Our toy range has no first drone, and our retail chains ask for one that beginners can fly at home.
Please design a toy quadcopter with propeller guards, together with the hand-held transmitter that flies it.

1. Volume: 200,000 sets a year.
2. Craft: no more than 325 × 325 mm in plan and 105 mm high, ready to fly, and no more than 130 g with its battery.
3. Whole set, with all batteries: no more than 320 g.
4. Flight: 7 minutes of hover on a charge. On a part-used battery, full thrust must be at least 1.25 times the craft's weight.
5. Charging: outside the craft, with our present USB lead. It takes a 3.7 V lithium pack with a BT2.0 plug.
6. Radio: 2.4 GHz band, 50 m reach outdoors.
7. Transmitter: gamepad style, within 200 × 145 × 70 mm, with two thumb sticks, a power key and at least 12 function keys. It runs on household cells that any shop sells.
8. Bumps: a guard meets a wall at 0.7 m/s, taken as 6 N. No blade may touch anything.
9. Hard landing: 12 N upward at each point that the craft stands on.
10. Rough hands: 30 N pull on the craft's battery cover, 30 N thumb on a key, 20 N sideways on a stick, 20 N finger on any light.
11. Battery compartments to EN IEC 62115: they open only with a tool, and the screws stay with the covers.
12. The pilot must see which end is the nose, by day and at dusk.
13. The motors must stop within 1 s when a rotor is held, and also when the signal is lost.
14. Blades, guards and landing gear must be replaceable at home with a small cross-head screwdriver.
15. Use: indoors, and outdoors in calm, dry weather.

**Design reasoning**

### What 115 g asks of each rotor

I budget 115 g for the craft, which is 0.115 × 9.81 = 1.13 N, or 0.28 N a rotor in hover. The brief's flight time and thrust then decide the rotor size. The other loads are local: 6 N on a guard, 12 N on a foot, and a child's hands on covers, keys, sticks and lights.

### Large slow rotors need gears

A 128 mm propeller sweeps 0.0129 m². Its ideal hover power is 0.28 × √(0.28 / (2 × 1.2 × 0.0129)) = 0.84 W. Ideal power rises as the diameter falls.

| Choice | Option | Result |
|---|---|---|
| Drive | 65 mm propellers straight on the motors | Twice the hover power, so about half the flight time: out |
| | 128 mm propellers straight on 8 mm motors | Hover needs 3.3 mN m; the motor stalls at 3.2: out |
| | **128 mm propellers, geared 6 : 1** | Hover needs 3.3 / 6 / 0.9 = 0.61 mN m at the motor: taken |
| Guard | Full rings | Rotors at least 161 mm apart, 322 mm overall; about 13 g more rail and 6 g more spokes make 134 g: out |
| | **Quarter arcs facing outward** | 292 mm overall: taken |
| Flight cell | Between the shells, over the board | Twelve screws to undo for each charge: out |
| | **Bay in the belly, with its own door** | One screw: taken |
| Transmitter cells | Four AA | About 46 g more, so 326 g for the set: out |
| | **Four AAA** | 280 g for the set: taken |

The rotor shafts stand on a 132 mm square, which leaves about 4 mm between neighbouring blade tips. The hubs reach 91 mm above the floor on 55 mm legs.

### Torque from cell to blade

All four rotors have the same drive, with two motors of each hand.

- **Hover:** 4,550 rpm and 3.3 mN m (estimate).
- **Full throttle at 3.8 V:** 5,450 rpm. Thrust rises with speed squared: (5,450 / 4,550)² = 1.4 times the weight. Torque is 3.3 × 1.43 = 4.7 mN m.
- **Available:** the 8 × 16 mm coreless motor gives 0.94 mN m at 1.5 A, so 0.94 × 6 × 0.9 = 5.1 mN m at the rotor. A full cell takes the rotor to 5,750 rpm and 5.3 mN m, which asks slightly more than 1.5 A.
- **Current:** the controller holds each motor to 2.2 A, under its plug's 2.5 A. Four make 8.8 A, under the BT2.0 plug's 9 A.

An 11-tooth pinion drives a 66-tooth gear of module 0.3 at 11.6 mm centres. The tooth force is 5.3 / 9.9 = 0.54 N, or about 3 MPa at the tooth root. The pinion's teeth are shifted outward by a quarter module, which lessens their undercut.

The 2 mm steel shaft runs in two oil-filled bronze bushes. One moulded holder carries both bushes and the motor, so a single piece sets the gear centres. Lift passes from the propeller through its screw, the sleeve, the shaft's head and the gear's hub to the lower bush. A flat on the sleeve turns the propeller, so the screw carries no torque.

### Guards that pass under the blades

Each rail is a 90° arc of radius 78.8 mm at blade height. It stands 13 mm outside the blade tips. Its three spokes start low on the pod and pass about 6 mm under the tips. They are slim PP rods, 3.5 mm high at the root, and they act as springs. I estimate that the middle spoke can curl up to the blade above 3.4 N. Deeper spokes would cure this but add mass. They must be deepened until the blades stay clear at 6 N, by an amount still to be worked out and tested. The controller also stops the motors when a rotor is held at more than about half drive. The model doesn't have these deeper spokes yet, nor the side rails and the larger cell described under the last table, and it can't be released without them.

### Body, legs and battery

Two 0.8 mm PP shells meet at 66 mm above the floor. A tapered lip aligns them and twelve screws from below close them. Each leg has a peg against turning and one screw. With 12 N on the foot, the leg levers on the edge of its pad and pulls its screw with 12 × 32.9 / 8.7 = 45 N.

The 500 mAh pouch is 8 mm thick and swells with age, so its bay is 8.9 mm deep. Its plug lies under it in a tray-shaped door. A 60 mm pigtail lets the user plug and unplug it outside the craft. Both battery doors have an M2 screw with a 1.4 mm neck in a 1.6 mm eye, so the 2 mm thread can't fall out.

The flight board sits on four silicone grommets, which lessen the motor vibration that reaches its inertial sensor.

### Transmitter

Four cells still give 4 V when each is down to 1 V. Three would give 3 V, too little for the 3.3 V electronics. Each plus button lies 0.5 mm behind its plastic lugs. A cell's pip reaches it, but the flat end of a reversed cell doesn't.

The sticks are bought two-axis modules that swing 25° each way. If the yoke stopped the lever, 20 N at the cap's rim, 23.6 mm above the yoke, would bend the lever's 4 mm round section to 20 × 23.6 / 6.3 = 75 MPa, at or above the yield of acetal. So the front shell's openings, 20.9 mm wide, stop each stem at 23°, 17 mm from the pivot. The shell then takes 20 × 25.3 / 17 = 30 N and the pivot 10 N. Where the lever enters the dome, 8.5 mm from the pivot, its flats are 3 mm apart, and that leaves 10 × 8.5 / 4.9, or about 17 MPa.

Fourteen function keys and the power key rest on tact switches, whose domes return them. There is no separate stop button, so the small key next to the left stick stops all four motors, in firmware. Closing the throttle does so too.

### Pieces and processes

At 200,000 sets, moulds suit every plastic piece of our own. They ask for draft, thin even walls and cored bosses.

| Pieces | Material | Process |
|---|---|---|
| Craft shells, battery door, guards, legs, propellers | PP, which bends before it breaks | injection moulding |
| Motor holder, pinion, propeller sleeve | acetal, whose press fits stay tight in damp air | injection moulding |
| Main gear | PA6 | injection moulding |
| Lenses, power key | SAN, clear | injection moulding |
| Transmitter shells, door, keys, stick domes and caps | ABS | injection moulding |
| Grommets | silicone | compression moulding |
| Rotor shaft | stainless steel 304 | heading, knurling, grinding |
| Circuit boards | FR4 | etching, placing, soldering |

Motors, bushes, cells, contacts, switches, stick modules, plugs, lights and screws are bought.

### Leads

Two motor leads and two light leads run inside each arm. Notches in two ribs are 0.1 mm narrower than each pair and hold it. A fork on the motor holder pinches the motor's leads, so a light pull doesn't reach the motor. The radio's aerial is a 31 mm quarter-wave wire.

### Assembly and service

1. Build the four drives aside: motor, pinion, bushes, gear, shaft and sleeve in the holder.
2. Fit the nut, lenses, lights and flight board into the lower shell.
3. Press the drives into their pods and plug in the leads.
4. Close the shells, then fit guards and propellers.
5. Fit the cell, its door and the legs.
6. In the transmitter, drop the keys into the front shell and screw the board over them. Connect and close the rear shell, then add the stick caps, cells and door.

A propeller, guard or leg comes off with one screw. A guard's spokes lie under the blades, so turn these aside, or take the propeller off, before lifting the guard out. To reach a motor, take off the propellers, the guards and the legs, which cover four of the shell screws. Then undo the twelve shell screws and pry at the notches in the seam.

### Check against the brief

| Need | Verdict |
|---|---|
| 1 Volume | Met: moulded, headed, etched or bought pieces throughout |
| 2 Craft | Size met: 292 × 292 × 91 mm. Mass, 115 g estimated, and more with the changes below: to be tested |
| 3 Set | 280 g estimated: to be tested |
| 4 Flight | 0.5 Ah / 3.4 A × 80% = 7.1 min, with little in hand, and too short with side rails unless the cell grows, see below; thrust 1.4 times the weight, less with the added mass: both to be tested |
| 5 Charging | Met: 3.7 V pack, BT2.0 plug |
| 6 Radio | To be tested |
| 7 Transmitter | Met: about 180 × 130 × 62 mm over the sticks, 14 function keys |
| 8 Bump | **Missed:** clear only to about 3.4 N of the 6 N, and a thin post can reach a blade between the guards |
| 9 Landing | About 8 MPa in the leg; shell and joint to be tested |
| 10 Hands | Stick lever about 17 MPa by the sum above; to be tested with the rest. The battery cover shares its pull between tongues and screw. Posts back the lenses |
| 11 Compartments | Each door has one screw, whose 2 mm thread stays behind a 1.6 mm eye; the standard's tests are still to be done |
| 12 Nose | Met: red propellers and lights in front, white propellers and green lights behind |
| 13 Stop | **Missed under about half drive:** the firmware's half-second stop acts only on a rotor held at the 2.2 A limit. A blocked motor draws 4.7 A at full drive, so under 2.2 / 4.7 = 47% drive it can stay below that limit, and the firmware needs a lower trip there. The delay after a lost signal must also be set, within the 1 s. Both: to be tested |
| 14 Repair | Met: one cross-head screw each |
| 15 Use | Met for dry weather; the vents are open and nothing is sealed |

Other weak spots:

- **Open sides:** the guards cover only the outer quarter of each rotor. A finger or a thin post can reach a blade between them. A rail along each side must join the guards' ends; four add about 5 g, which cuts the hover to 7.1 × (115 / 120)^1.5 = 6.7 min, so the cell must grow too, enough to carry the deeper spokes as well. All this must stay within 130 g, where thrust is 1.43 × 115 / 130 = 1.27 times the weight, so weigh the craft and measure its thrust again.
- **Falls:** the legs hardly give, so a fall on a hard floor can exceed 12 N a foot. This stays open: drop the craft before release, and if a leg or its joint breaks, give the legs a more springy shape.

design.py (build123d, millimetres) builds the pieces and their assembly, and ends with product, the parts list, where each made piece names the folder of its shop programs. Its other words: bodies: what moves as one, the first standing still; joins: how the copies of a body hold; joints: a tree, each at 0 in the pose drawn; after: joints that move first; holds_by: the pair that keeps a setting, or hand, or load; stops: copies that meet at the end of a range; couples: gears, screws, belts and cables; cables: drawn only; order: each copy with the way it comes from, and how far; show: about six seconds of the product at work; beside: lies by the product; yearly: how many are made in a year; spec: the ratings, loads, sizes and flows of such a product; drives: what moves each axis; balances: it walks, flies, swims or balances. Part 1 of 3:

FILE: design.py
"""Toy quadcopter with four geared rotors and propeller guards, and its gamepad transmitter."""

import bisect
import functools
import itertools
import math

from build123d import *


UP = (Align.CENTER, Align.CENTER, Align.MIN)
DRAFT, LEAD_IN = 1, 0.3
GRIP = 0.08  # interference of a press fit in plastic

# Tapping screws: diameter, length, pilot hole, clearance hole, room for the head
SMALL_SCREW, SMALL_LENGTH, SMALL_PILOT, SMALL_CLEAR, SMALL_WELL = 1.7, 6, 1.3, 1.9, 3.6
LARGE_SCREW, LARGE_LENGTH, LARGE_PILOT, LARGE_CLEAR, LARGE_WELL = 2.2, 8, 1.7, 2.5, 4.8
SHELL_LENGTH, FLANGE_D, FLANGE_T = 8, 5, 0.4  # the longer screws of the craft's shells, and the flange of the board's
# Each battery door has a captive M2 screw, as EN IEC 62115 asks, which runs in a knurled brass nut, set into the shell with heat.
# Its thread is driven once through the door's narrow eye; then its neck slides there
CAPTIVE_D, CAPTIVE_L, CAPTIVE_THREAD, CAPTIVE_NECK, CAPTIVE_HEAD = 2, 10, 4, 1.4, (4, 1.6)
CAPTIVE_EYE, CAPTIVE_CLEAR, TOWER_D, TOWER_H, TOWER_WEB = 1.6, 2.4, 4.6, 5.3, 1
NUT_D, NUT_H, NUT_SEAT, NUT_BOSS_D = 3, 4, 5, 6.8  # heat-set insert M2 x 4; its seat is longer, to take the melt
MOTOR_WIRE, LIGHT_WIRE, BATTERY_WIRE, CELL_WIRE = 0.8, 0.6, 1.6, 1  # over the insulation: AWG 26 in FEP, AWG 30, 22 and 28

# ---------------------------------------------------------------- the craft
# Its pieces stand at their height above the floor; those of one arm are drawn with x outward along it.
SPACING = 132
ARM = SPACING / math.sqrt(2)
ARMS = {"front right": 45, "front left": 135, "rear left": 225, "rear right": 315}
SEAM, WALL = 66, 0.8
# Half an arm, waist to tip: x and y of the seam; how far the flank leans in above it, and below it
RIM = [(20.8, 20.8, 6, 5), (27.5, 16.2, 5.8, 4.2), (36, 13.4, 5.4, 3.4), (48, 11.1, 4.8, 3.1), (60, 9.2, 4.1, 3), (70, 7.7, 3.4, 2.9),
       (77, 7.4, 2.9, 2.8), (83, 8, 2.6, 2.6), (88.5, 7.6, 2.2, 2.2), (93, 4.8, 1.8, 1.8), (94.8, 0, 1.6, 1.6)]
# Height in the middle, how far it falls toward the pods, and the radius at which half of that is reached
CROWN = (79, 11, 55)
BELLY = (54.5, -16, 108)
SHOULDER_R = 2
LIP_OUT, LIP_IN, LIP_H, LIP_LEAD = 1, 1.8, 1, 14  # the lip tapers, so that it finds the seam
PRY_AT, PRY_L, PRY_H, PRY_DEPTH = 70.3, 2, 0.7, 0.6  # a notch in the seam on each side of an arm
POD_R, POD_TOP, POD_EDGE = 17.5, 70, 2.5
CUP_BOTTOM, CUP_EDGE = 53.9, 4.5
CAP_D, CAP_TOP, CAP_SLOT, CAP_SLOTS = 11.6, 79, 2.2, (105, 180, 255)
COLLAR_D, COLLAR_TOP, COLLAR_BORE = 9.8, 73.5, 7.2
RIDGE_FROM, RIDGE_W, RIDGE_H = 53.5, 5.6, 0.4
GILL_AT, GILL_PITCH, GILL_W, GILL_SPAN = 42, 1.8, 0.8, (7.9, 10.5)
SIDE_VENTS, SIDE_VENT_W, SIDE_VENT_Z = (32.3, 34.5), 1, 62.8
CUP_VENTS, CUP_VENT_R, CUP_VENT_D = 6, 6.5, 3.4
# Pips under the blades and under their pod tell the hands apart: one for anticlockwise, two for clockwise
PIP_D, PIP_H, PIP_PITCH, PIP_AT = 1.6, 0.3, 3, 17.5
HANDS = {"front right": 1, "front left": -1, "rear left": 1, "rear right": -1}  # 1: anticlockwise from above

POST_R, POD_SCREW_TURN, ARM_SCREW = 13.4, 110, 50
POD_JOINT, ARM_JOINT = 62, 67  # tops of the screw wells
WELL_D, WELL_FLOOR, SPIGOT_D, SPIGOT_H, SPIGOT_PLAY, BOSS_D = 5.1, 2.5, 3.5, 1.7, 0.2, 3.7
RIBS, RIB_T, WIRE_Y, WIRE_Z = (38.5, ARM_SCREW, 73), 0.7, 4.2, 63.6
PINCH = 0.1  # a notch is so much narrower than the pair of leads that it holds

BATTERY, BATTERY_X = (42, 25, 8), 3.2  # its leads leave the end toward -x, where the bay has room for their bend
BAY_L, BAY_W, BAY_MOUTH, BAY_TOP = 49.4, 26, 53, 61.9  # a tenth higher than the cell, which swells
BAY_LEDGE_Y, BAY_LEDGE_Z = 10.6, BAY_MOUTH + BATTERY[2] + 0.2  # ribs under the roof, over the cell's long edges, which don't swell
BAY_STOP_X, BAY_STOP_Y = BATTERY_X - BATTERY[0] / 2 - 0.5, 10.6  # ribs that keep the cell off its leads
DOOR_T, DOOR_SCREW_Y, TONGUE_X, TONGUE_W, TONGUE_L, TONGUE_T = 1, 16.6, 10.5, 6, 4, 1.2
DOOR_DEPTH, DOOR_RIB_X, DOOR_GUSSET, DOOR_LOW_RIB, DOOR_EAR_W = 6.1, 11.6, 3, 1, 20
DOOR_VENTS, DOOR_VENT_X, DOOR_VENT_PITCH, DOOR_VENT = 3, 18, 3.5, (14, 1.6)
BOARD, BOARD_CORNER, BOARD_HOLE_D, BOARD_Z = (44, 44, 0.8), 4, 4.6, 65
BOARD_HOLES = [(sx * 18, sy * 18) for sx in (1, -1) for sy in (1, -1)]
DAMPER_D, DAMPER_H, DAMPER_RIM, DAMPER_SQUEEZE = 6, 1.4, 0.5, 0.15  # each flange of a grommet
BOARD_POST_D, BOARD_SPIGOT_D = 4.4, 3.4
SOCKET_X, SOCKET_Y = 20, 3.2  # motor and light sockets, along and across each arm
SMALL_PLUG = (4.25, 3.2, 4.2, 1.25)  # Molex PicoBlade, 2 ways: length, width, height, pitch
BATTERY_PLUG = (6.4, 4, 6, 2.4)  # BT2.0
CELL_PLUG = (5.9, 4.5, 6, 2)  # JST PH, 2 ways
PLUG_PROUD, BATTERY_GRIP = 1.6, 5  # how far a plug stands out of its socket
PIGTAIL_AT = (-20.2, 7.2)  # where the battery socket's leads leave the board
ROOF_HOLE, ROOF_HOLE_AT = (5.2, 7.6), (-21.8, 6.6)  # the socket passes it into the bay
BATTERY_SOCKET = (2.5, -4.8)  # its back, as it lies under the cell
AERIAL_AT, AERIAL_L = (15, -4.5), 31  # a quarter wave at 2.4 GHz
SWITCH_AT, SWITCH, SLIDER, SLIDER_H, SWITCH_TRAVEL = (0, -17.6), (12.7, 6.6, 6.4), 3, 8, 3  # SS-12D06
LENS_AT, LENS_L, LENS_W, LENS_BOTTOM, LENS_SEAT = 63, 14, 5, 56.9, 61.5
LENS_POCKET_X, LENS_POCKET_L = 4.2, 3.7
LENS_POST, LENS_POST_D, STOP_GAP = (6.3, 1.8), 2, 0.25  # stops over the lenses and motors
LED_D, LED_PITCH = 3, 2.5

MODULE, PINION_TEETH, GEAR_TEETH, SHIFT, BACKLASH = 0.3, 11, 66, 0.25, 0.06
CENTRES = MODULE * (PINION_TEETH + GEAR_TEETH) / 2 + 0.05  # the teeth run free and stay in mesh 0.1 either way
MOTOR_D, MOTOR_L, MOTOR_Z, MOTOR_SHAFT = 8, 16, 59.3, 1  # size 816
MOTOR_LIMIT = 2.2  # amperes that the controller allows each motor
MOTOR_KNURL, MOTOR_KNURL_TEETH = 1.07, 8  # over the crests on its shaft
PINION_Z, PINION_W, PINION_BORE = 55.6, 2.6, 0.99
GEAR_Z, GEAR_W, GEAR_WEB, GEAR_HUB = 55.9, 1.9, 0.8, 4.2
GEAR_RIM, GEAR_HOLES, GEAR_HOLE_D = MODULE * GEAR_TEETH / 2 - 1.4, 5, 4.4
BUSH_BORE, BUSH_D, BUSH_L, BUSH_Z = 2, 5, 3, (59.3, 70.9)  # ISO 2795
END_PLAY = 0.15  # at each bush, when the gear is on the shaft's head and the shaft's ground end on the sleeve's floor
SHAFT_D, SHAFT_WIRE, SHAFT_TIP, SHAFT_TOP = 1.96, 2.1, 1.8, 81.8
SHAFT_HEAD_D, SHAFT_HEAD_H, SHAFT_STEP = 3.4, 0.6, 74.4
HOLDER_T, HOLDER_WALL, HOLDER_TOP, TUBE_D, TUBE_TOP = 1, 0.8, 67.5, 7, 73.2
FORK_L, FORK_FLOOR, FORK_TOP = 2, 67, 69.4  # on the holder, for the motor's leads
SLEEVE_D, SLEEVE_WEB, SLEEVE_TOP, SLEEVE_FLAT, FLAT_L = 4.3, 0.8, 88, 1.55, 4.5

PROP_D, HUB_D, HUB_BOTTOM, HUB_WAIST, HUB_TOP, HUB_FLOOR = 128, 6.6, 74.8, 89.7, 91.2, 1.1
PROP_ANGLES = {"front right": 99, "front left": 76.5, "rear left": 86, "rear right": 172.7}
# Blade stations: radius, y and z of the leading edge, y and z of the trailing edge, thickness
BLADE = [(0.6, 2.7, 90.1, -2.7, 89.3, 1.3), (3.5, 4.7, 90.3, -3.6, 88.5, 1.3), (7, 5.5, 90.4, -6, 87.2, 1.3), (12, 5.5, 90.4, -9.7, 85, 1.2), (16, 5.5, 90.4, -12.5, 83.2, 1.1),
         (19, 5.5, 90.4, -13.3, 82.7, 1.1), (23, 5.5, 90.4, -12.9, 82.9, 1.1), (30, 5.5, 90.4, -11.6, 83.7, 1), (40, 5.5, 90.4, -9.7, 84.9, 1), (50, 5.5, 90.4, -7.7, 86.1, 0.9),
         (57, 5.5, 90.4, -6.3, 86.9, 0.9), (60.5, 5.4, 90.4, -5.5, 87.3, 0.9), (62.8, 4.5, 90.1, -4.3, 87.6, 0.9), (PROP_D / 2, 2.5, 89.6, -2.3, 88.2, 0.9)]
CAMBER = 0.04

GUARD_R, GUARD_SPAN, GUARD_CORNER = 78.8, 45, 5
GUARD_ROOT, GUARD_RISE, GUARD_FLAT = 71.9, 16.9, 17
RAIL_W, RAIL_H, SPOKE_ROOT_W, SPOKE_W, SPOKE_H = 3, 4.2, 3.3, 2.8, 3.5
KNOB_D, KNOB_H, PEG_D, PEG_L = 5, 4.1, 2.4, 3.5

FOOT_AT, FOOT_D, LEG_T, LEG_TOP = 77.6, 11, 4.4, 55
LEG_OUTER = [(45, LEG_TOP), (54, 46.5), (62.5, 35), (70.3, 21.5), (76, 10), (79.8, 1.6)]
LEG_INNER = [(74.5, 1.6), (68, 14), (60.5, 26.5), (52.5, 36.6), (43.5, 43.6), (33, 47.6)]
LEG_SCREW, LEG_FLOOR, LEG_BOSS_D, LEG_PEG, LEG_PEG_D, LEG_PEG_L = 36, 1.4, 5.6, 42, 3, 4.5

# ---------------------------------------------------------------- the transmitter
# It is drawn face up about its light, with the seam at z = 0, and lies tilted on its grips and finger rests.
PAD_PLACE, PAD_TURN, PAD_TILT = (-7.9, -188.3, 21.2), -1.6, 10
PAD_WALL = 1.6
# Right half, middle to grip tip: a point of the near edge, one of the far edge, and the width of the rounding at each
PAD_RIBS = [(0, -30, 0, 56.4, 17, 13), (13, -30.2, 20, 57.9, 17, 14), (24.5, -30.5, 39.5, 60, 17, 16), (33.5, -31.2, 55.5, 55.6, 17, 17),
            (39.7, -32.3, 68.3, 41.7, 17, 18), (44, -34, 78.3, 21, 17, 19), (47.5, -37.2, 85.2, -2.5, 18, 19), (51, -41.8, 89, -24.5, 18, 18),
            (55, -48.8, 90, -42, 16.3, 16.3), (59.7, -56.5, 89.4, -55, 13.6, 13.6), (65, -63, 87.2, -63.5, 10.2, 10.2), (70.8, -67.6, 83, -68.2, 5.6, 5.6)]
GRIP_TIP = (77, -69.8)
FACE_TOP = 14.3
BACK_DEPTH, BACK_FALL, REST_AT, REST_DEPTH = 15.5, 4.4, (48, 37), 14.1
PAD_LIP_OUT, PAD_LIP_IN, PAD_LIP_H = 1.35, 2.6, 1.5
GRIP_SEAM = [(86, 10), (80, 13.2), (73, 13.9), (64.7, 9.2), (59.7, -0.3), (57, -13.5), (52.8, -22.8), (47.3, -29.8), (41, -37)]
SEAM_W, SEAM_DEPTH = 1, 0.45
PANEL = [(0, 16.4), (6.8, 17.9), (12.8, 23.5), (18.5, 36.2), (24.7, 48.7), (34.3, 57.2), (40, 62)]
PANEL_H = 0.5

STICK_AT, PIVOT_Z, STICK_SWING, THROTTLE_SET = (47.7, 31), 4.5, 25, 11
BEZEL_R, GATE, GATE_R, GATE_SWING = 17.5, 20.9, 4, 23  # the opening's edge stops the stem at this swing, before the module stops its lever
DOME_R, DOME_WALL, DOME_SKIRT = 15.5, 1.2, 80
STEM_D, STEM_SHOULDER, STEM_TIP_D, STEM_TOP, STEM_FLAT = 8.6, 22.4, 4.8, 25.6, 1.8  # heights from the pivot
THUMB_D, THUMB_RIM, THUMB_TOP, THUMB_TEETH, THUMB_FLOOR, THUMB_DISH = 21.5, 24.3, 29.3, 40, 1.2, 0.9
GIMBAL, GIMBAL_TOP, LEVER_D, LEVER_FLATS, LEVER_STEP, LEVER_TOP = 16, 4.5, 4, 3, 8.5, 13.5  # 16 mm stick module
YOKE = (11.9, 7.2, 3.4)

CROSS_X, CROSS_D, CROSS_TOP, CROSS_WEB = 25.3, 31, 15, 1.2
SECTOR_IN, SECTOR_OUT, CENTRE_KEY_D = 5.5, 14.1, 8.2
SMALL_KEY_D, SMALL_KEY_R, SMALL_KEY_TURNS, KIDNEY_W, KIDNEY_TOP = 7, 23.7, (-10.3, 22.4), 10.6, 14.7
POWER_Y, POWER_KEY_D = 29.2, 16
LIGHT_RING, LIGHT_HOLE, LIGHT_TOP = 8.6, 4.4, 15.7
KEY_TOP, KEY_PLAY, KEY_WALL, KEY_FLANGE, KEY_STEM, GUIDE_Z = 16.4, 0.2, 1, 1, 2.8, 9.5
KEY_FLOAT = 0.3  # over each flange, so that the shell never holds a switch down
TACT, TACT_BODY, TACT_H, TACT_TRAVEL, TACT_R = 6, 3.5, 5, 0.25, 9.8  # 6 x 6 x 5 tact switch

PAD_BOARD_TOP, PAD_BOARD_T = -2.5, 1.6
PAD_BOARD = [(55, -15), (62, -8), (62, 32), (55, 43)]  # right half
PAD_BOARD_HOLES = [(s * x, y) for x, y in ((9.5, -11), (23, 24), (58.3, 11)) for s in (1, -1)]
CASE_SCREWS = [(s * x, y) for x, y in ((73, -48), (71, 2), (31, 50)) for s in (1, -1)]
CASE_JOINT, CASE_FLOOR, CASE_WELL_D, CASE_BOSS_D = 2.5, 2.6, 7.2, 4.8
PAD_SOCKET, PAD_AERIAL_AT, BUZZER_Y = (36, 15.5), (-27, 39), -9
CELL_D, CELL_L, CELL_PITCH, CELLS, CELL_Z = 10.3, 44.3, 10.9, 4, -12.8  # IEC R03 (AAA)
CELL_BAY_L, CELL_BAY_Y, CELL_BAY_TOP, CELL_BAY_MOUTH, CELL_WALL = 48.8, 3, -7.5, -19.3, 1.3
CELL_DOOR_T, CELL_TONGUE_W, CELL_TONGUE_L, SADDLE_X, CELL_RAIL_X = 1.5, 14, 1.7, 13, 15
SOUND_SLOT, SOUND_PITCH = (7, 1.5), 3
# A contact's button lies just behind the lugs that hold it: the shortest pip of an IEC R03 cell reaches it, and a reversed cell's flat end doesn't
CONTACT_T, CONTACT_RIM, CONTACT_W, CONTACT_H, CONTACT_BUTTON, CONTACT_TAB = 0.3, 1, 9.7, 10.6, 1.2, (4, 2.5)
CELL_LOOP = (57, -22)  # the slack of the cells' leads lies in the right grip


def polar(r, turn):
    return (r * math.cos(math.radians(turn)), r * math.sin(math.radians(turn)))


POD_SCREWS = [polar(POST_R, s * POD_SCREW_TURN) for s in (1, -1)]
GUARD_PEGS = [polar(POST_R, s * GUARD_SPAN) for s in (1, -1)]
SLEEVE_BOTTOM = BUSH_Z[1] + BUSH_L + END_PLAY
SECTOR_KEYS = [(s * CROSS_X, turn) for s in (1, -1) for turn in (0, 90, 180, 270)]
CENTRE_KEYS = [(s * CROSS_X, 0) for s in (1, -1)]
SMALL_KEYS = [(s * (CROSS_X + x), y) for s in (1, -1) for x, y in (polar(SMALL_KEY_R, t) for t in SMALL_KEY_TURNS)]
TACTS = [(x + polar(TACT_R, turn)[0], polar(TACT_R, turn)[1]) for x, turn in SECTOR_KEYS] + CENTRE_KEYS + SMALL_KEYS + [(0, POWER_Y)]
STICKS = {"right": STICK_AT, "left": (-STICK_AT[0], STICK_AT[1])}
CELL_BAY_W = CELLS * CELL_PITCH
CELL_YS = [CELL_BAY_Y + (k + 0.5) * CELL_PITCH for k in range(CELLS)]
CELL_SCREW_Y = CELL_BAY_Y + CELL_BAY_W + 4.2
CELL_SCREW_Z = CELL_BAY_MOUTH - CELL_DOOR_T
CONTACT_SPRING = CELL_BAY_L - 2 * CONTACT_T - CELL_L - CONTACT_BUTTON
CONTACT_TAB_Z = CELL_Z + CONTACT_H / 2 - CONTACT_T
DOOR_Z, DOOR_SCREW_Z = BAY_MOUTH - DOOR_DEPTH, BAY_MOUTH - TOWER_H
BOARD_TOP = BOARD_Z + BOARD[2]
BOARD_SEAT, BOARD_CLAMP = BOARD_Z - DAMPER_H + DAMPER_SQUEEZE, BOARD_TOP + DAMPER_H - DAMPER_SQUEEZE


# ---------------------------------------------------------------- features that many pieces share
def turned(*points):
    """A body of revolution about z through (r, z) points."""
    with BuildPart() as body:
        with BuildSketch(Plane.XZ):
            with BuildLine():
                Polyline(*points, close=True)
            make_face()
        revolve(axis=Axis.Z)
    return body.part


def drum(d, z0, z1, edge=0.0, lean=DRAFT):
    """A round boss, d across at z0, that narrows toward z1 and has its edge rounded there."""
    r1 = d / 2 - abs(z1 - z0) * math.tan(math.radians(lean))
    with BuildPart() as boss:
        with BuildSketch(Plane.XZ) as half:
            with BuildLine():
                Polyline((0, z0), (d / 2, z0), (r1, z1), (0, z1), close=True)
            make_face()
            if edge:
                fillet(half.vertices().sort_by_distance((r1, z1, 0))[0], edge)
        revolve(axis=Axis.Z)
    return boss.part


def bore(d, mouth, end, lead=LEAD_IN, lean=0.0):
    """A hole of diameter d from its mouth, which has a lead-in, to its end."""
    way = math.copysign(1, end - mouth)
    narrow = abs(end - mouth) * math.tan(math.radians(lean))
    return turned((0, mouth), (d / 2 + lead, mouth), (d / 2, mouth + way * lead), (d / 2 - narrow, end), (0, end))


def block(x0, x1, y0, y1, z0, z1):
    return Solid.make_box(abs(x1 - x0), abs(y1 - y0), abs(z1 - z0), Plane((min(x0, x1), min(y0, y1), min(z0, z1))))


def prism(face, z0, z1, lean=0.0):
    """A plan outline, true at z0, carried to z1 and narrowing by the draft angle lean."""
    way = (0, 0, math.copysign(1, z1 - z0))
    with BuildPart() as body:
        extrude([Pos(0, 0, z0) * f for f in face.faces()], amount=abs(z1 - z0), dir=way)
        if lean:
            draft([f for f in body.faces() if abs(f.normal_at().Z) < 0.01], Plane((0, 0, z0), z_dir=way), lean)
    return body.part


def fin(x0, x1, thick, root, tip):
    """A rib along x, thick at its tip and drafted back to its root."""
    wide = thick / 2 + abs(tip - root) * math.tan(math.radians(DRAFT / 2))
    corners = [(x0, -wide, root), (x0, wide, root), (x0, thick / 2, tip), (x0, -thick / 2, tip)]
    return Solid.extrude(Face(Wire.make_polygon(corners)), (x1 - x0, 0, 0))


def stadium(length, width):
    with BuildSketch() as plan:
        SlotOverall(length, width)
    return plan.sketch


def rounded(length, width, corner):
    with BuildSketch() as plan:
        RectangleRounded(length, width, corner)
    return plan.sketch


def nut_seat(face):
    """Over the face that a door is screwed to: the hole that its nut is melted into, flush with that face."""
    return bore(NUT_D, face, face + NUT_SEAT, lean=DRAFT / 2)


def captive_hole(z):
    """Over a door's outer face: the eye for the screw's neck, and the room that its thread draws back into."""
    return turned((0, z), (CAPTIVE_EYE / 2, z), (CAPTIVE_EYE / 2, z + TOWER_WEB), (CAPTIVE_CLEAR / 2, z + TOWER_WEB), (CAPTIVE_CLEAR / 2 + 0.05, z + TOWER_H), (0, z + TOWER_H))


def pips(hand, root, tip):
    """The mark of a hand of rotor, in a row along x."""
    return [Pos(x, 0) * drum(PIP_D, root, tip, lean=5) for x in ((0,) if hand > 0 else (-PIP_PITCH / 2, PIP_PITCH / 2))]


def smooth(rows, parts):
    """Rows in between, on a Catmull-Rom curve; the first and the last row only give its direction."""
    out = []
    for a, b, c, d in zip(rows, rows[1:], rows[2:], rows[3:]):
        for t in (k / parts for k in range(parts)):
            out.append([q + t * ((r - p) + t * ((2 * p - 5 * q + 4 * r - s) + t * (3 * (q - r) + s - p))) / 2 for p, q, r, s in zip(a, b, c, d)])
    return out + [list(rows[-2])]


def evenly(points, parts):
    """Points at even steps along a polyline."""
    run = [0, *itertools.accumulate((b - a).length for a, b in zip(points, points[1:]))]
    spots = [(bisect.bisect(run, s := run[-1] * k / parts) - 1, s) for k in range(parts)]
    return [points[i] + (points[i + 1] - points[i]) * ((s - run[i]) / (run[i + 1] - run[i])) for i, s in spots] + [points[-1]]


# ---------------------------------------------------------------- the craft's skin
def on_arms(*shapes):
    return [s.rotate(Axis.Z, a) for a in ARMS.values() for s in shapes]


def on_pods(*shapes):
    return on_arms(*(Pos(ARM, 0) * s for s in shapes))


def level(profile, r):
    """Height of the crown or the belly at radius r."""
    middle, fall, half = profile
    return middle - fall * r * r / (r * r + half * half)


def rim_line(place):
    """The outline of half an arm, waist to tip; place gives the inset and the height for each row of RIM."""
    rim = [Vector(row[:2]) for row in RIM]
    ways = [Vector(1, -1), *(b - a for a, b in zip(rim, rim[2:])), Vector(0, -1)]
    points = [p + way.normalized().cross(Vector(0, 0, 1)) * place(row)[0] + Vector(0, 0, place(row)[1]) for p, way, row in zip(rim, ways, RIM)]
    run = [0, *itertools.accumulate((b - a).length for a, b in zip(rim, rim[1:]))]
    ends = [ways[k].normalized() * ((points[k] - points[j]).length / abs(run[k] - run[j])) for k, j in ((0, 1), (-1, -2))]
    return Edge.make_spline(points, ends, parameters=run, scale=False)


def star(line):
    return Face(Wire(on_arms(line.mirror(Plane.XZ), line)))


def star_solid(lines):
    slope = Shell.make_loft([Wire([line]) for line in lines]).face()
    return Solid(Shell([*on_arms(slope, slope.mirror(Plane.XZ)), star(lines[0]), star(lines[-1])])).fix()


@functools.cache
def hull(side, wall=0.0):
    """The X-shaped body above (1) or below (-1) the seam; with wall, the room inside it."""
    profile = CROWN if side > 0 else BELLY

    def flank(t):
        def place(row):
            high, lean = abs(level(profile, math.hypot(*row[:2])) - SEAM), row[2 if side > 0 else 3]
            return lean * (0.2 * t + 0.8 * t * t) + wall * math.hypot(1, lean * (0.2 + 1.6 * t) / high), SEAM + side * high * t
        return place

    lines = [rim_line(flank(t)) for t in (0, 0.3, 0.6, 0.9, 1.15)]
    lines.append(rim_line(lambda row: (flank(1.22)(row)[0], SEAM + side * 16)))
    grid = range(-72, 73, 12)
    skin = Face.make_surface_from_array_of_points([[(x, y, level(profile, math.hypot(x, y)) - side * wall) for x in grid] for y in grid], 0.005, min_deg=3)
    with BuildPart() as body:
        add(star_solid(lines))
        add(Solid.extrude(skin, (0, 0, -side * 20)), mode=Mode.INTERSECT)
        if not wall:
            fillet(body.faces().filter_by(GeomType.BSPLINE).sort_by(SortBy.AREA)[-1].edges(), SHOULDER_R)
    return body.part


def craft_outline(inset, z0, z1, lean):
    """The seam's outline round body and pods, set in at z0 and narrowing toward z1."""
    lines = [rim_line(lambda row: (inset + abs(z - z0) * math.tan(math.radians(lean)), z)) for z in (z0, z1)]
    with BuildPart() as outline:
        add(star_solid(lines))
        add(on_pods(drum(2 * (POD_R - inset), z0, z1, lean=lean)))
    return outline.part


@functools.cache
def upper_body(wall=0.0):
    with BuildPart() as body:
        add(hull(1, wall))
        add(on_pods(drum(2 * (POD_R - wall), SEAM, POD_TOP - wall, POD_EDGE - wall, 12)))
        add(on_pods(Pos(-CENTRES, 0) * drum(CAP_D - 2 * wall, POD_TOP - 2, CAP_TOP - wall, max(0.6 - wall, 0), DRAFT / 2)))
    return body.part


@functools.cache
def lower_body(wall=0.0):
    with BuildPart() as body:
        add(hull(-1, wall))
        add(on_pods(drum(2 * (POD_R - wall), SEAM, CUP_BOTTOM + wall, CUP_EDGE - wall, 2.5)))
    return body.part


# ---------------------------------------------------------------- the craft's shells
def upper_pilots():
    """Blind holes that the screws from below cut into."""
    return on_arms(Pos(ARM_SCREW, 0) * bore(SMALL_PILOT, ARM_JOINT - SPIGOT_H, ARM_JOINT - WELL_FLOOR + SHELL_LENGTH + 0.6, 0.2)) + \
        on_pods(*[Pos(at) * bore(SMALL_PILOT, POD_JOINT + HOLDER_T, POD_TOP - WALL, 0.2, DRAFT / 2) for at in POD_SCREWS])


def guard_holes():
    return on_pods(*[Pos(at) * bore(PEG_D + 0.1, POD_TOP, SEAM - 1, 0.2) for at in GUARD_PEGS], Pos(POST_R, 0) * bore(BOSS_D + 0.1, POD_TOP, POD_TOP - 2.5, 0.2))


def upper_openings():
    """What is open from below: the bore of each collar, the slots that air the motors, and the notches in the seam."""
    slot = Pos(CAP_D / 2 - 0.7, 0) * prism(rounded(2, CAP_SLOT, 0.2), POD_TOP - 1.5, CAP_TOP - WALL - 0.1, DRAFT)
    neck = min(RIM, key=lambda row: abs(row[0] - PRY_AT))[1]
    notches = [Pos(PRY_AT, s * (neck - PRY_DEPTH + 1)) * prism(rounded(PRY_L, 2, 0.2), SEAM, SEAM + PRY_H, DRAFT) for s in (1, -1)]
    return on_pods(bore(COLLAR_BORE, POD_TOP - WALL, COLLAR_TOP, lean=DRAFT / 2), *[Pos(-CENTRES, 0) * Rot(0, 0, turn) * slot for turn in CAP_SLOTS]) + on_arms(*notches)


def make_upper_shell():
    with BuildPart() as relief:  # the ridge along each arm and the three gills on each flank
        add(block(RIDGE_FROM, ARM - CENTRES - 3, -RIDGE_W / 2, RIDGE_W / 2, POD_TOP, CAP_TOP))
        add([block(x - GILL_W / 2, x + GILL_W / 2, s * GILL_SPAN[0], s * GILL_SPAN[1], SEAM + 1, CAP_TOP)
             for x in (GILL_AT - GILL_PITCH, GILL_AT, GILL_AT + GILL_PITCH) for s in (1, -1)])
        add(Pos(0, 0, RIDGE_H) * hull(1).rotate(Axis.Z, -45), mode=Mode.INTERSECT)
    inside = craft_outline(LIP_IN, SEAM - LIP_H - 0.5, CAP_TOP + 1, DRAFT)
    with BuildPart() as room:
        add(upper_body(WALL))
        add(inside, mode=Mode.INTERSECT)
    with BuildPart() as lip:
        add(craft_outline(LIP_OUT, SEAM, SEAM - LIP_H, LIP_LEAD))
        add(inside, mode=Mode.SUBTRACT)
    with BuildPart() as shell:
        add(upper_body())
        add(on_arms(*relief.solids()))
        add(on_pods(drum(COLLAR_D, POD_TOP - WALL / 2, COLLAR_TOP, 0.5)))
        add(room.part, mode=Mode.SUBTRACT)
        add(lip.part)
        # Screw bosses and guard sockets, tied to the pod's wall
        under = POD_TOP - WALL / 2 - 0.1
        add(on_arms(Pos(ARM_SCREW, 0) * drum(BOSS_D - 0.1, level(CROWN, ARM_SCREW) - WALL / 2, ARM_JOINT - SPIGOT_H, 0.2))
            + on_pods(*[Pos(at) * drum(BOSS_D + 0.1, under, POD_JOINT + HOLDER_T, lean=DRAFT / 2) for at in POD_SCREWS],
                      *[Pos(at) * drum(PEG_D + 1.8, under, SEAM + 0.4) for at in GUARD_PEGS]))
        add(on_pods(*[Rot(0, 0, s * turn) * fin(POST_R, POD_R - LIP_IN + 0.2, 2.8, POD_TOP - WALL + 0.1, z)
                      for turn, z in ((POD_SCREW_TURN, SEAM + 0.2), (GUARD_SPAN, SEAM + 0.6)) for s in (1, -1)]))
        # Ribs that keep each motor in mesh, and posts that back each lens
        add(on_pods(*[Pos(-CENTRES, 0) * Rot(0, 0, s * 45) * fin(MOTOR_D / 4, (CAP_D - WALL) / 2, RIB_T, CAP_TOP - WALL / 2, MOTOR_Z + MOTOR_L + STOP_GAP) for s in (1, -1)]))
        add(on_arms(*[Pos(x, y) * drum(LENS_POST_D, level(CROWN, x) - WALL / 2, LENS_SEAT + WALL + STOP_GAP, lean=DRAFT / 2)
                      for x, y in ((LENS_AT + s * LENS_POST[0], s * LENS_POST[1]) for s in (1, -1))]))
        add(upper_pilots() + guard_holes() + upper_openings(), mode=Mode.SUBTRACT)
    return shell.part


def bay_plan(grow=0.0):
    return rounded(BAY_L + 2 * grow, BAY_W + 2 * grow, 1 + max(grow, -0.5))


WELLS = [((ARM_SCREW, 0), ARM_JOINT), *[((ARM + x, y), POD_JOINT) for x, y in (*POD_SCREWS, (POST_R, 0))]]
KEEPER_Y, KEEPER_L, KEEPER_BOTTOM = -BAY_W / 2 - WALL, TONGUE_L + 0.4 + WALL, BAY_MOUTH - TONGUE_T - DOOR_T
LEG_SOCKET_TOP = LEG_TOP - LEG_FLOOR + SMALL_LENGTH + 0.6
POST_PILOT_END = BOARD_CLAMP - SMALL_LENGTH - 1


def at_tongues(*shapes):
    return [Pos(s * TONGUE_X, 0) * shape for s in (1, -1) for shape in shapes]


def lower_pockets():
    """What is open from below: battery bay, screw wells, leg sockets, the hollows of the board's posts and the seat of the door's nut."""
    flare = 2 * math.tan(math.radians(DRAFT / 2))
    wells = [Pos(at) * drum(SMALL_WELL + flare * (top - WELL_FLOOR - BAY_MOUTH), BAY_MOUTH, top - WELL_FLOOR, lean=DRAFT / 2) for at, top in WELLS]
    sockets = [Pos(LEG_PEG, 0) * bore(LEG_PEG_D + 0.15, LEG_TOP, LEG_SOCKET_TOP, lean=DRAFT / 2),
               Pos(LEG_SCREW, 0) * Rot(0, 0, 90) * bore(SMALL_PILOT, LEG_TOP, LEG_SOCKET_TOP, 0.2)]
    with BuildPart() as bay:
        add(prism(bay_plan(), BAY_MOUTH, BAY_TOP, DRAFT / 2))
        add([Pos(BAY_STOP_X - WALL / 2, 0) * Rot(0, 0, turn) * fin(BAY_STOP_Y, BAY_W, WALL, BAY_TOP + 1, BAY_MOUTH - 1) for turn in (90, -90)], mode=Mode.SUBTRACT)
        add([Pos(0, s * (BAY_LEDGE_Y + WALL / 2)) * fin(BAY_STOP_X - WALL / 2, BAY_L, WALL, BAY_TOP + 1, BAY_LEDGE_Z) for s in (1, -1)], mode=Mode.SUBTRACT)
    return [*on_arms(*wells, *sockets), bay.part,
            *[Pos(at) * drum(BOARD_POST_D - 2 * WALL + 0.2, BAY_MOUTH, POST_PILOT_END - WALL) for at in BOARD_HOLES],
            Pos(0, DOOR_SCREW_Y) * nut_seat(BAY_MOUTH)]


def lower_recesses():
    """What is open from above: the vents under the seam; the keepers of the door's tongues and the lens windows."""
    vents = [block(x - SIDE_VENT_W / 2, x + SIDE_VENT_W / 2, s * 11, s * 16, SIDE_VENT_Z, SEAM + 1) for x in SIDE_VENTS for s in (1, -1)]
    window = prism(stadium(LENS_L - GRIP, LENS_W - GRIP), LENS_SEAT, LENS_BOTTOM - 1, DRAFT)
    keeper = Rot(0, 0, 90) * fin(KEEPER_Y - TONGUE_L - 0.3, KEEPER_Y, TONGUE_W + 0.4, BAY_TOP, BAY_MOUTH - TONGUE_T)
    return [*at_tongues(keeper), *on_arms(Pos(LENS_AT, 0) * window, *vents)]


def make_lower_shell():
    half_flare = math.tan(math.radians(DRAFT / 2))
    with BuildPart() as arm:  # wells, ribs, leg sockets and lens seat inside one arm
        add([Pos(at) * drum(WELL_D + 2 * half_flare * (top - CUP_BOTTOM), CUP_BOTTOM, top, lean=DRAFT / 2) for at, top in WELLS])
        add([Pos(ARM, 0) * Rot(0, 0, turn) * fin(POST_R, POD_R, 3.2, CUP_BOTTOM, POD_JOINT - 0.2) for turn in (0, POD_SCREW_TURN, -POD_SCREW_TURN)])
        add([Pos(x, 0) * Rot(0, 0, 90) * fin(-15, 15, RIB_T, CUP_BOTTOM, SEAM - LIP_H - 0.2) for x in RIBS])
        add([Pos(x, y) * prism(rounded(4, 2 * wire - PINCH, 0.3), SEAM, WIRE_Z - 0.6) for x in RIBS[:2] for y, wire in ((WIRE_Y, LIGHT_WIRE), (-WIRE_Y, MOTOR_WIRE))], mode=Mode.SUBTRACT)
        add([Pos(x, 0) * drum(d, LEG_TOP, LEG_SOCKET_TOP + WALL, lean=DRAFT / 2) for x, d in ((LEG_SCREW, BOSS_D + 0.2), (LEG_PEG, LEG_PEG_D + 2))])
        add(fin(LEG_SCREW, ARM_SCREW, RIB_T, CUP_BOTTOM, SEAM - LIP_H - 0.4))  # leads a landing from the leg into the arm's screw
        add(Pos(LENS_AT, 0) * prism(stadium(LENS_L + 2 * WALL, LENS_W + 2 * WALL), LENS_BOTTOM - 1, LENS_SEAT, DRAFT / 2))
        add(lower_body(WALL / 2).rotate(Axis.Z, -45).fuse(block(ARM_SCREW - 4, ARM_SCREW + 4, -4, 4, SEAM - 1, ARM_JOINT + 1)), mode=Mode.INTERSECT)
    with BuildPart() as shell:
        add(lower_body())
        add(lower_body(WALL), mode=Mode.SUBTRACT)
        add(on_arms(*arm.solids()))
        # Leg pads, battery bay, keepers and boss for its door, and the pips under the pods
        add(on_arms(Pos((LEG_SCREW + LEG_PEG) / 2, 0) * prism(stadium(LEG_PEG - LEG_SCREW + LEG_BOSS_D, LEG_BOSS_D), LEG_TOP + 2.2, LEG_TOP, 2 * DRAFT)))
        add(prism(bay_plan(WALL), BAY_MOUTH, BAY_TOP + WALL, DRAFT / 2))
        add(at_tongues(Pos(0, KEEPER_Y - KEEPER_L / 2) * prism(rounded(TONGUE_W + 2.4, KEEPER_L, 0.3), BAY_MOUTH + 3.2, KEEPER_BOTTOM, DRAFT),
                       block(-TONGUE_W / 2 - 1.1, TONGUE_W / 2 + 1.1, KEEPER_Y - 0.2, KEEPER_Y + 0.5, BAY_MOUTH, BAY_MOUTH + 2.8)))
        add([Pos(0, DOOR_SCREW_Y) * drum(NUT_BOSS_D, BAY_MOUTH + 2.4, z) for z in (BAY_MOUTH, BAY_MOUTH + NUT_SEAT)])
        add([Rot(0, 0, turn) * Pos(ARM, 0) * pip for name, turn in ARMS.items() for pip in pips(HANDS[name], CUP_BOTTOM + WALL / 2, CUP_BOTTOM - PIP_H)])
        # The board's posts: a shoulder under each grommet, and a spigot through it that the screw stops on
        post_foot = level(BELLY, math.hypot(*BOARD_HOLES[0])) + WALL / 2
        post = turned((0, post_foot), (BOARD_POST_D / 2 + 0.1, post_foot), (BOARD_POST_D / 2, BOARD_SEAT), (BOARD_SPIGOT_D / 2, BOARD_SEAT),
                      (BOARD_SPIGOT_D / 2 - 0.03, BOARD_CLAMP - LEAD_IN), (BOARD_SPIGOT_D / 2 - LEAD_IN, BOARD_CLAMP), (0, BOARD_CLAMP))
        add([Pos(at) * post for at in BOARD_HOLES])
        add(lower_pockets() + lower_recesses(), mode=Mode.SUBTRACT)
        # Screw holes with the seats of the spigots, vents, and the openings for the switch and the battery's socket
        seats = [(SPIGOT_D + play) / 2 for play in (SPIGOT_PLAY, -GRIP, -GRIP, SPIGOT_PLAY)]  # tight only on the motor holder's
        holes = [Pos(at) * turned((0, top), (seat + 0.2, top), (seat, top - 0.2), (seat, top - SPIGOT_H), (SMALL_CLEAR / 2, top - SPIGOT_H),
                                  (SMALL_CLEAR / 2, top - WELL_FLOOR - 0.5), (0, top - WELL_FLOOR - 0.5)) for (at, top), seat in zip(WELLS, seats)]
        add(on_arms(*holes) + on_pods(*[Pos(polar(CUP_VENT_R, 30 + 360 / CUP_VENTS * k)) * drum(CUP_VENT_D, CUP_BOTTOM - 1, CUP_BOTTOM + 2, lean=0) for k in range(CUP_VENTS)])
            + [Pos(at) * bore(SMALL_PILOT, BOARD_CLAMP, POST_PILOT_END, 0.15) for at in BOARD_HOLES]
            + [Pos(SWITCH_AT) * prism(rounded(SLIDER + SWITCH_TRAVEL + 1, SLIDER + 0.8, 0.5), BAY_MOUTH, BAY_MOUTH + 5),
               Pos(ROOF_HOLE_AT) * prism(rounded(*ROOF_HOLE, 0.5), BAY_TOP - 1, BAY_TOP + 2)], mode=Mode.SUBTRACT)
    return shell.part


def make_battery_door():  # a tray, whose ribs carry the cell over its plug and leads
    floor, side, end = DOOR_Z + DOOR_T, BAY_W / 2, BAY_L / 2
    across = lambda x, y0, y1, top=BAY_MOUTH: Pos(x, 0) * Rot(0, 0, 90) * fin(y0, y1, WALL, floor - 0.2, top)
    with BuildPart() as door:
        add(prism(bay_plan(WALL - 0.2), BAY_MOUTH, DOOR_Z, DRAFT))
        fillet(door.edges().group_by(Axis.Z)[0], 1.2)
        add([Pos(0, DOOR_SCREW_Y) * drum(TOWER_D + 0.2, BAY_MOUTH, DOOR_SCREW_Z), Rot(0, 0, 90) * fin(side - 1, DOOR_SCREW_Y, 2.6, BAY_MOUTH, DOOR_SCREW_Z)])
        with BuildSketch(Plane.XY.offset(BAY_MOUTH)):  # the ear that spreads the screw's pull along the rim
            Polygon((-DOOR_EAR_W / 2, side), (DOOR_EAR_W / 2, side), (0, DOOR_SCREW_Y + TOWER_D / 4), align=None)
        extrude(amount=-TONGUE_T)
        with BuildPart(mode=Mode.SUBTRACT) as hollow:
            add(prism(bay_plan(WALL - 0.2 - DOOR_T), BAY_MOUTH, floor, DRAFT))
            fillet(hollow.edges().group_by(Axis.Z)[0], 0.3)
        add([across(DOOR_RIB_X, -side, side), across(-DOOR_RIB_X, -side, side, floor + DOOR_LOW_RIB),
             Pos(0, (PIGTAIL_AT[1] + BATTERY_SOCKET[1]) / 2) * fin(-end, BATTERY_SOCKET[0] + 2, WALL, floor - 0.2, BAY_MOUTH)])
        add([across(-DOOR_RIB_X, -side, DOOR_GUSSET - side), *[across(x, side - DOOR_GUSSET, side) for x in (-DOOR_RIB_X, 0)]])
        with BuildSketch(Plane.XY.offset(BAY_MOUTH)):  # the tongues, flush with the rim, so that they slide under the cell
            with Locations(*[(s * TONGUE_X, KEEPER_Y - TONGUE_L) for s in (1, -1)]):
                Rectangle(TONGUE_W, TONGUE_L + WALL, align=(Align.CENTER, Align.MIN))
        extrude(amount=-TONGUE_T)
        chamfer(door.edges().filter_by(Axis.X).group_by(Axis.Y)[0], LEAD_IN)
        with BuildSketch(Plane.XY.offset(DOOR_Z)):
            with Locations((DOOR_VENT_X, 0)), GridLocations(DOOR_VENT_PITCH, 0, DOOR_VENTS, 1):
                SlotOverall(*DOOR_VENT, rotation=90)
        extrude(amount=DOOR_T, mode=Mode.SUBTRACT)
        add(Pos(0, DOOR_SCREW_Y) * captive_hole(DOOR_SCREW_Z), mode=Mode.SUBTRACT)
    return door.part


def make_lens():
    with BuildPart() as lens:
        add(prism(stadium(LENS_L, LENS_W), LENS_SEAT, LENS_BOTTOM, DRAFT))
        fillet(lens.edges().group_by(Axis.Z)[0], 1)
        add(prism(stadium(LENS_L + 2 * WALL, LENS_W + 2 * WALL), LENS_SEAT, LENS_SEAT + WALL))
        add([Pos(s * LENS_POCKET_X, 0) * prism(stadium(LENS_POCKET_L, LENS_W - 2 * WALL), LENS_SEAT + WALL, LENS_BOTTOM + WALL, DRAFT) for s in (1, -1)], mode=Mode.SUBTRACT)
        add(bore(LED_D + 0.05, LENS_SEAT + WALL, LENS_BOTTOM + WALL, 0.2), mode=Mode.SUBTRACT)  # seat of a 3 mm LED
    return lens.part


def leg_well(mouth):
    """The way in for a leg's screw, from below."""
    seat = LEG_TOP - LEG_FLOOR
    wide = SMALL_WELL / 2 + (seat - mouth) * math.tan(math.radians(DRAFT))
    return Pos(LEG_SCREW, 0) * turned((0, mouth), (wide, mouth), (SMALL_WELL / 2, seat), (SMALL_CLEAR / 2, seat), (SMALL_CLEAR / 2, LEG_TOP), (0, LEG_TOP))


def make_leg():
    with BuildPart() as leg:
        with BuildSketch(Plane.XZ) as side:
            with BuildLine():
                Spline(LEG_OUTER)
                Line(LEG_OUTER[-1], LEG_INNER[0])
                Spline(LEG_INNER)
                Polyline(LEG_INNER[-1], (LEG_INNER[-1][0], LEG_TOP), LEG_OUTER[0])
            make_face()
        extrude(amount=LEG_T / 2, both=True)
        fillet(leg.edges().filter_by(GeomType.BSPLINE), 1.4)
        add(Pos(FOOT_AT, 0) * turned((0, 0), (1, 0), (FOOT_D / 2 - 0.3, 0.15), (FOOT_D / 2, 0.5), (FOOT_D / 2 - 0.3, 1.3), (1, 3.4), (0, 3.4)))
        with BuildPart():  # the screw's boss and the peg that clocks the leg
            extrude(side.sketch, amount=LEG_BOSS_D, both=True)
            add(Pos(LEG_SCREW, 0) * drum(LEG_BOSS_D, 0, LEG_TOP, lean=0), mode=Mode.INTERSECT)
            add(Pos(LEG_PEG, 0) * drum(LEG_PEG_D, LEG_TOP, LEG_TOP + LEG_PEG_L, 0.5, DRAFT / 2))
        add(leg_well(LEG_INNER[-2][1]), mode=Mode.SUBTRACT)
    return leg.part


def guard_level(r):
    """Height of the guard's rods at radius r from the rotor shaft."""
    return GUARD_ROOT + GUARD_RISE * (max(r - GUARD_FLAT, 0) / (GUARD_R - GUARD_FLAT)) ** 2.7


def rod(stations):
    """An oval rod on the guard's bowl, through (x, y, heading, width, height) stations."""
    sections = []
    for x, y, heading, width, height in stations:
        points = []
        for k in range(12):
            up, across = polar(1, 30 * k)
            dx, dy = polar(across * width / 2, heading + 90)
            points.append((x + dx, y + dy, guard_level(math.hypot(x + dx, y + dy)) + up * height / 2))
        top_down, sides = (points[:7], points[6:] + points[:1]), (Vector(points[1]) - points[-1], Vector(points[7]) - points[5])
        sections.append(Wire([Edge.make_spline(top_down[k], [sides[k] * 0.52, sides[1 - k] * 0.52], parameters=list(range(7)), scale=False) for k in (0, 1)]))
    return Solid.make_loft(sections)


def spoke_width(r):
    return SPOKE_ROOT_W + (SPOKE_W - SPOKE_ROOT_W) * (r - POST_R) / (GUARD_R - GUARD_CORNER - POST_R)


def spoke_height(r):
    return min(SPOKE_H * math.hypot(1, guard_level(r + 0.5) - guard_level(r - 0.5)), RAIL_H - 0.3)


def make_guard():
    corner = math.degrees(math.asin(GUARD_CORNER / (GUARD_R - GUARD_CORNER)))
    bend = (GUARD_R - GUARD_CORNER) * math.cos(math.radians(corner))
    centre = Vector(polar(GUARD_R - GUARD_CORNER, corner - GUARD_SPAN))
    half = [(*polar(r, -GUARD_SPAN), -GUARD_SPAN, spoke_width(r), spoke_height(r)) for r in (POST_R + 1.6, 23, 33, 43, 52, 60, 66, 70, bend - 1.5)]
    for t in (0, 0.25, 0.5, 0.75, 1):
        heading = -GUARD_SPAN + t * (90 + corner)
        at = centre + Vector(polar(GUARD_CORNER, heading - 90))
        half.append((at.X, at.Y, heading, SPOKE_W + t * (RAIL_W - SPOKE_W), spoke_height(bend) + t * (RAIL_H - spoke_height(bend))))
    half += [(*polar(GUARD_R, -turn), 90 - turn, RAIL_W, RAIL_H) for turn in (39.5, 37, 33, 27, 20, 12, 4)]
    middle = [(r, 0, 0, spoke_width(r), spoke_height(r)) for r in (POST_R + 1.6, 23, 33, 43, 52, 60, 66, 70)]
    middle += [(GUARD_R - back, 0, 0, width, high) for back, width, high in ((5.8, 3, 3.8), (3.4, 3.8, 3.6), (1.6, 5.6, 3.4), (0, 8.6, 3.3))]
    with BuildPart() as guard:
        with BuildSketch(Plane.XZ.rotated((0, 0, -GUARD_SPAN))):
            with Locations((POST_R - 0.2, GUARD_ROOT)):
                Circle(SPOKE_H / 2 - 0.25)
        revolve(axis=Axis.Z, revolution_arc=2 * GUARD_SPAN)
        add([Pos(at) * Rot(0, 0, 180) * drum(KNOB_D, POD_TOP, POD_TOP + KNOB_H, 0.7, 0) for at in (*GUARD_PEGS, (POST_R, 0))])
        add(rod(half + [(x, -y, 180 - heading, w, h) for x, y, heading, w, h in half[::-1]]))
        add(rod(middle))
        add([Pos(at) * drum(PEG_D, POD_TOP, POD_TOP - PEG_L, 0.5, DRAFT / 2) for at in GUARD_PEGS])
        with Locations((POST_R, 0)):  # the long peg that its screw draws down
            add(drum(BOSS_D, POD_TOP, POD_JOINT - SPIGOT_H, 0.2))
            add(bore(SMALL_PILOT, POD_JOINT - SPIGOT_H, POD_TOP - 2, 0.2), mode=Mode.SUBTRACT)
    return guard.part


# ---------------------------------------------------------------- the rotor drive, drawn about the rotor shaft
def camber_line(station, t, hand):
    """The point at t of the chord on a blade's mean line."""
    r, lead_y, lead_z, trail_y, trail_z, _ = station
    lead, trail = Vector(r, hand * lead_y, lead_z), Vector(r, hand * trail_y, trail_z)
    return lead + (trail - lead) * t + Vector(0, 0, 4 * CAMBER * (trail - lead).length * t * (1 - t))


def blade_section(station, hand):
    spots = [(1 - math.cos(math.pi * k / 8)) / 2 for k in range(9)]
    faces = [[camber_line(station, t, hand) + Vector(0, 0, way * station[-1] / 2 * (4 * t * (1 - t)) ** 0.25) for t in spots] for way in (1, -1)]
    return Wire([Edge.make_spline(points, parameters=list(range(9))) for points in faces])

def sleeve_form(play, bottom):
    """The sleeve's outside, with the flat that drives the propeller."""
    with BuildPart() as form:
        add(drum(SLEEVE_D + 2 * play + 2 * (SLEEVE_BOTTOM - bottom) * math.tan(math.radians(DRAFT / 2)), bottom, SLEEVE_TOP, 0 if play else LEAD_IN, DRAFT / 2))
        add(block(-4, 4, SLEEVE_FLAT + play, 4, SLEEVE_TOP - FLAT_L + 4 * play, SLEEVE_TOP + 1), mode=Mode.SUBTRACT)
    return form.part


def propeller(hand):
    blade = Solid.make_loft([blade_section(station, hand) for station in BLADE])
    with BuildPart() as prop:
        flare = (HUB_WAIST - HUB_BOTTOM) * math.tan(math.radians(DRAFT / 2))
        add(turned((0, HUB_BOTTOM), (HUB_D / 2 - flare, HUB_BOTTOM), (HUB_D / 2, HUB_WAIST), (HUB_D / 2 - 0.05, HUB_TOP), (0, HUB_TOP)))
        add([blade, blade.rotate(Axis.Z, 180)])
        mark = camber_line(min(BLADE, key=lambda station: abs(station[0] - PIP_AT)), 0.4, hand)
        add([Rot(0, 0, turn) * Pos(PIP_AT, mark.Y) * pip for turn in (0, 180) for pip in pips(hand, mark.Z + 0.05, mark.Z - 0.9 - PIP_H)])
        add([sleeve_form(0.05, HUB_BOTTOM - 1), bore(SLEEVE_D, HUB_BOTTOM, HUB_BOTTOM + 0.5, 0.25)], mode=Mode.SUBTRACT)
        add([bore(SMALL_WELL, HUB_TOP, SLEEVE_TOP + HUB_FLOOR, 0.15), drum(SMALL_CLEAR, SLEEVE_TOP - 1, HUB_TOP, lean=0)], mode=Mode.SUBTRACT)
    return prop.part


def make_propeller_ccw():
    return propeller(1)


def make_propeller_cw():
    return propeller(-1)


def make_sleeve():  # its mouth clears the journal, and its floor stops the press
    mouth, clear, tight = SHAFT_STEP + 0.4, SHAFT_WIRE / 2, (SHAFT_TIP - GRIP) / 2
    with BuildPart() as sleeve:
        add(sleeve_form(0, SLEEVE_BOTTOM))
        add(turned((0, SLEEVE_BOTTOM), (clear + 0.15, SLEEVE_BOTTOM), (clear, SLEEVE_BOTTOM + 0.15), (clear, mouth), (tight, mouth + 0.4), (tight, SHAFT_TOP), (0, SHAFT_TOP)), mode=Mode.SUBTRACT)
        add(bore(SMALL_PILOT, SLEEVE_TOP, SHAFT_TOP + SLEEVE_WEB, 0.1), mode=Mode.SUBTRACT)
    return sleeve.part


GEAR_TOP = BUSH_Z[0] - END_PLAY
SHAFT_BOTTOM = GEAR_Z - SHAFT_HEAD_H


def shaft_profile(journal, top=SHAFT_TOP):
    """Head, knurled gear seat, journal, and the knurled tip for the sleeve."""
    head, seat, tip = SHAFT_HEAD_D / 2, SHAFT_WIRE / 2, SHAFT_TIP / 2
    step = [(seat, GEAR_TOP - 0.4), (journal / 2, GEAR_TOP - 0.2)] if journal < SHAFT_WIRE else []
    return [(0, SHAFT_BOTTOM), (head - 0.2, SHAFT_BOTTOM), (head, SHAFT_BOTTOM + 0.2), (head, GEAR_Z), (seat, GEAR_Z), *step,
            (journal / 2, SHAFT_STEP), (tip, SHAFT_STEP + 0.3), (tip, SHAFT_TOP - 0.4), (tip - (top - SHAFT_TOP + 0.4) / 2, top), (0, top)]


def make_rotor_shaft():
    with BuildPart() as shaft:
        with BuildSketch(Plane.XZ):
            with BuildLine():
                Polyline(shaft_profile(SHAFT_D), close=True)
            make_face()
        revolve(axis=Axis.Z)
    return shaft.part


def make_bush():  # ISO 2795, 2 x 5 x 3, sized and filled with oil by its maker
    with BuildPart() as bush:
        Cylinder(BUSH_D / 2, BUSH_L, align=UP)
        chamfer(bush.edges().filter_by(GeomType.CIRCLE), 0.15)
        Hole(BUSH_BORE / 2)
    return bush.part


def teeth(count, shift):
    """Involute teeth of 20 degrees, the first of them on +x."""
    pressure, pitch_r = math.radians(20), MODULE * count / 2
    base, tip, root = pitch_r * math.cos(pressure), pitch_r + MODULE * (1 + shift), pitch_r - MODULE * (1.25 - shift)
    involute = lambda angle: math.tan(angle) - angle
    thick = (math.pi / 2 + 2 * shift * math.tan(pressure)) / count - BACKLASH / 4 / pitch_r + involute(pressure)
    half = lambda r: math.degrees(thick - involute(math.acos(min(base / r, 1))))
    start = max(base, root)
    tooth = [Edge.make_three_point_arc(*[polar(r, s * half(r)) for r in (start, (start + tip) / 2, tip)]) for s in (1, -1)]
    tooth += [Edge.make_line(polar(root, s * half(root)), polar(base, s * half(base))) for s in (1, -1) if root < base]
    tooth += [Edge.make_line(polar(tip, -half(tip)), polar(tip, half(tip))), Edge.make_line(polar(root, half(root)), polar(root, 360 / count - half(root)))]
    return Face(Wire([edge.rotate(Axis.Z, 360 * k / count) for k in range(count) for edge in tooth]))


def make_pinion():
    with BuildPart() as pinion:
        extrude(teeth(PINION_TEETH, SHIFT), amount=PINION_W, dir=(0, 0, 1))
        add(bore(PINION_BORE, PINION_W, 0, 0.15), mode=Mode.SUBTRACT)
    return pinion.part


def make_main_gear():
    with BuildPart() as gear:
        extrude(teeth(GEAR_TEETH, -SHIFT), amount=GEAR_W, dir=(0, 0, 1))
        add(drum(2 * GEAR_RIM, GEAR_W, GEAR_WEB), mode=Mode.SUBTRACT)
        add(drum(GEAR_HUB, GEAR_WEB, GEAR_TOP - GEAR_Z))
        with PolarLocations((GEAR_RIM + GEAR_HUB / 2) / 2, GEAR_HOLES):
            Hole(GEAR_HOLE_D / 2)
        add(bore(SHAFT_WIRE - GRIP, 0, GEAR_TOP - GEAR_Z, 0.2), mode=Mode.SUBTRACT)
    return gear.part


HOLDER_BOTTOM = MOTOR_Z - HOLDER_WALL


def holder_slits():
    """The fork that pinches the motor's leads, and the gap that lets the cup clear the pod."""
    return [block(-CENTRES - MOTOR_D, -CENTRES - 2, -s, s, z0, z1) for s, z0, z1 in ((MOTOR_WIRE - PINCH / 2, FORK_FLOOR, FORK_TOP + 1), (2.3, HOLDER_BOTTOM - 1, POD_JOINT))]


def make_motor_holder():
    cup = MOTOR_D + 2 * HOLDER_WALL + 0.1
    with BuildPart() as holder:
        with BuildSketch(Plane.XY.offset(POD_JOINT)):
            for at in ((-CENTRES, 0), *POD_SCREWS):
                SlotCenterPoint((at[0] / 2, at[1] / 2), at, WELL_D - 0.3)
        extrude(amount=HOLDER_T)
        add([Pos(-CENTRES, 0) * drum(cup, POD_JOINT, z, lean=DRAFT / 2) for z in (HOLDER_BOTTOM, HOLDER_TOP)])
        add([drum(TUBE_D, POD_JOINT, z, LEAD_IN, DRAFT / 2) for z in (BUSH_Z[0] + 0.3, TUBE_TOP)])
        add(fin(-CENTRES + MOTOR_D / 2 + 0.3, -TUBE_D / 2 + 0.4, HOLDER_WALL, POD_JOINT + HOLDER_T, HOLDER_TOP - 0.5))
        add([Rot(0, 0, s * POD_SCREW_TURN) * fin(TUBE_D / 2 - 0.4, POST_R - 3.2, HOLDER_WALL, POD_JOINT + HOLDER_T, SEAM - 1) for s in (1, -1)])
        add(Pos(-CENTRES - (MOTOR_D + FORK_L) / 2 - 0.3, 0) * prism(rounded(FORK_L, 2 * (MOTOR_WIRE + HOLDER_WALL) + 0.1, 0.3), POD_JOINT, FORK_TOP, DRAFT / 2))
        add([Pos(at) * drum(SPIGOT_D, POD_JOINT, POD_JOINT - SPIGOT_H + 0.1, 0.15, 0) for at in POD_SCREWS])  # pressed into the pod, they hold the drive until the shells close
        add([Pos(-CENTRES, 0) * bore(MOTOR_D - GRIP, HOLDER_TOP, MOTOR_Z, 0.25), Pos(-CENTRES, 0) * drum(5, HOLDER_BOTTOM - 1, MOTOR_Z + 1, lean=0),
             bore(BUSH_D - GRIP, BUSH_Z[0] + 0.3, BUSH_Z[0] + BUSH_L, 0.2), bore(BUSH_D - GRIP, TUBE_TOP, BUSH_Z[1], 0.2),
             drum(BUSH_D - 0.9, BUSH_Z[1], BUSH_Z[0] + BUSH_L, lean=DRAFT / 2), *holder_slits(),
             *[Pos(at) * drum(SMALL_CLEAR, POD_JOINT - SPIGOT_H, POD_JOINT + 2, lean=0) for at in POD_SCREWS]], mode=Mode.SUBTRACT)
    return holder.part
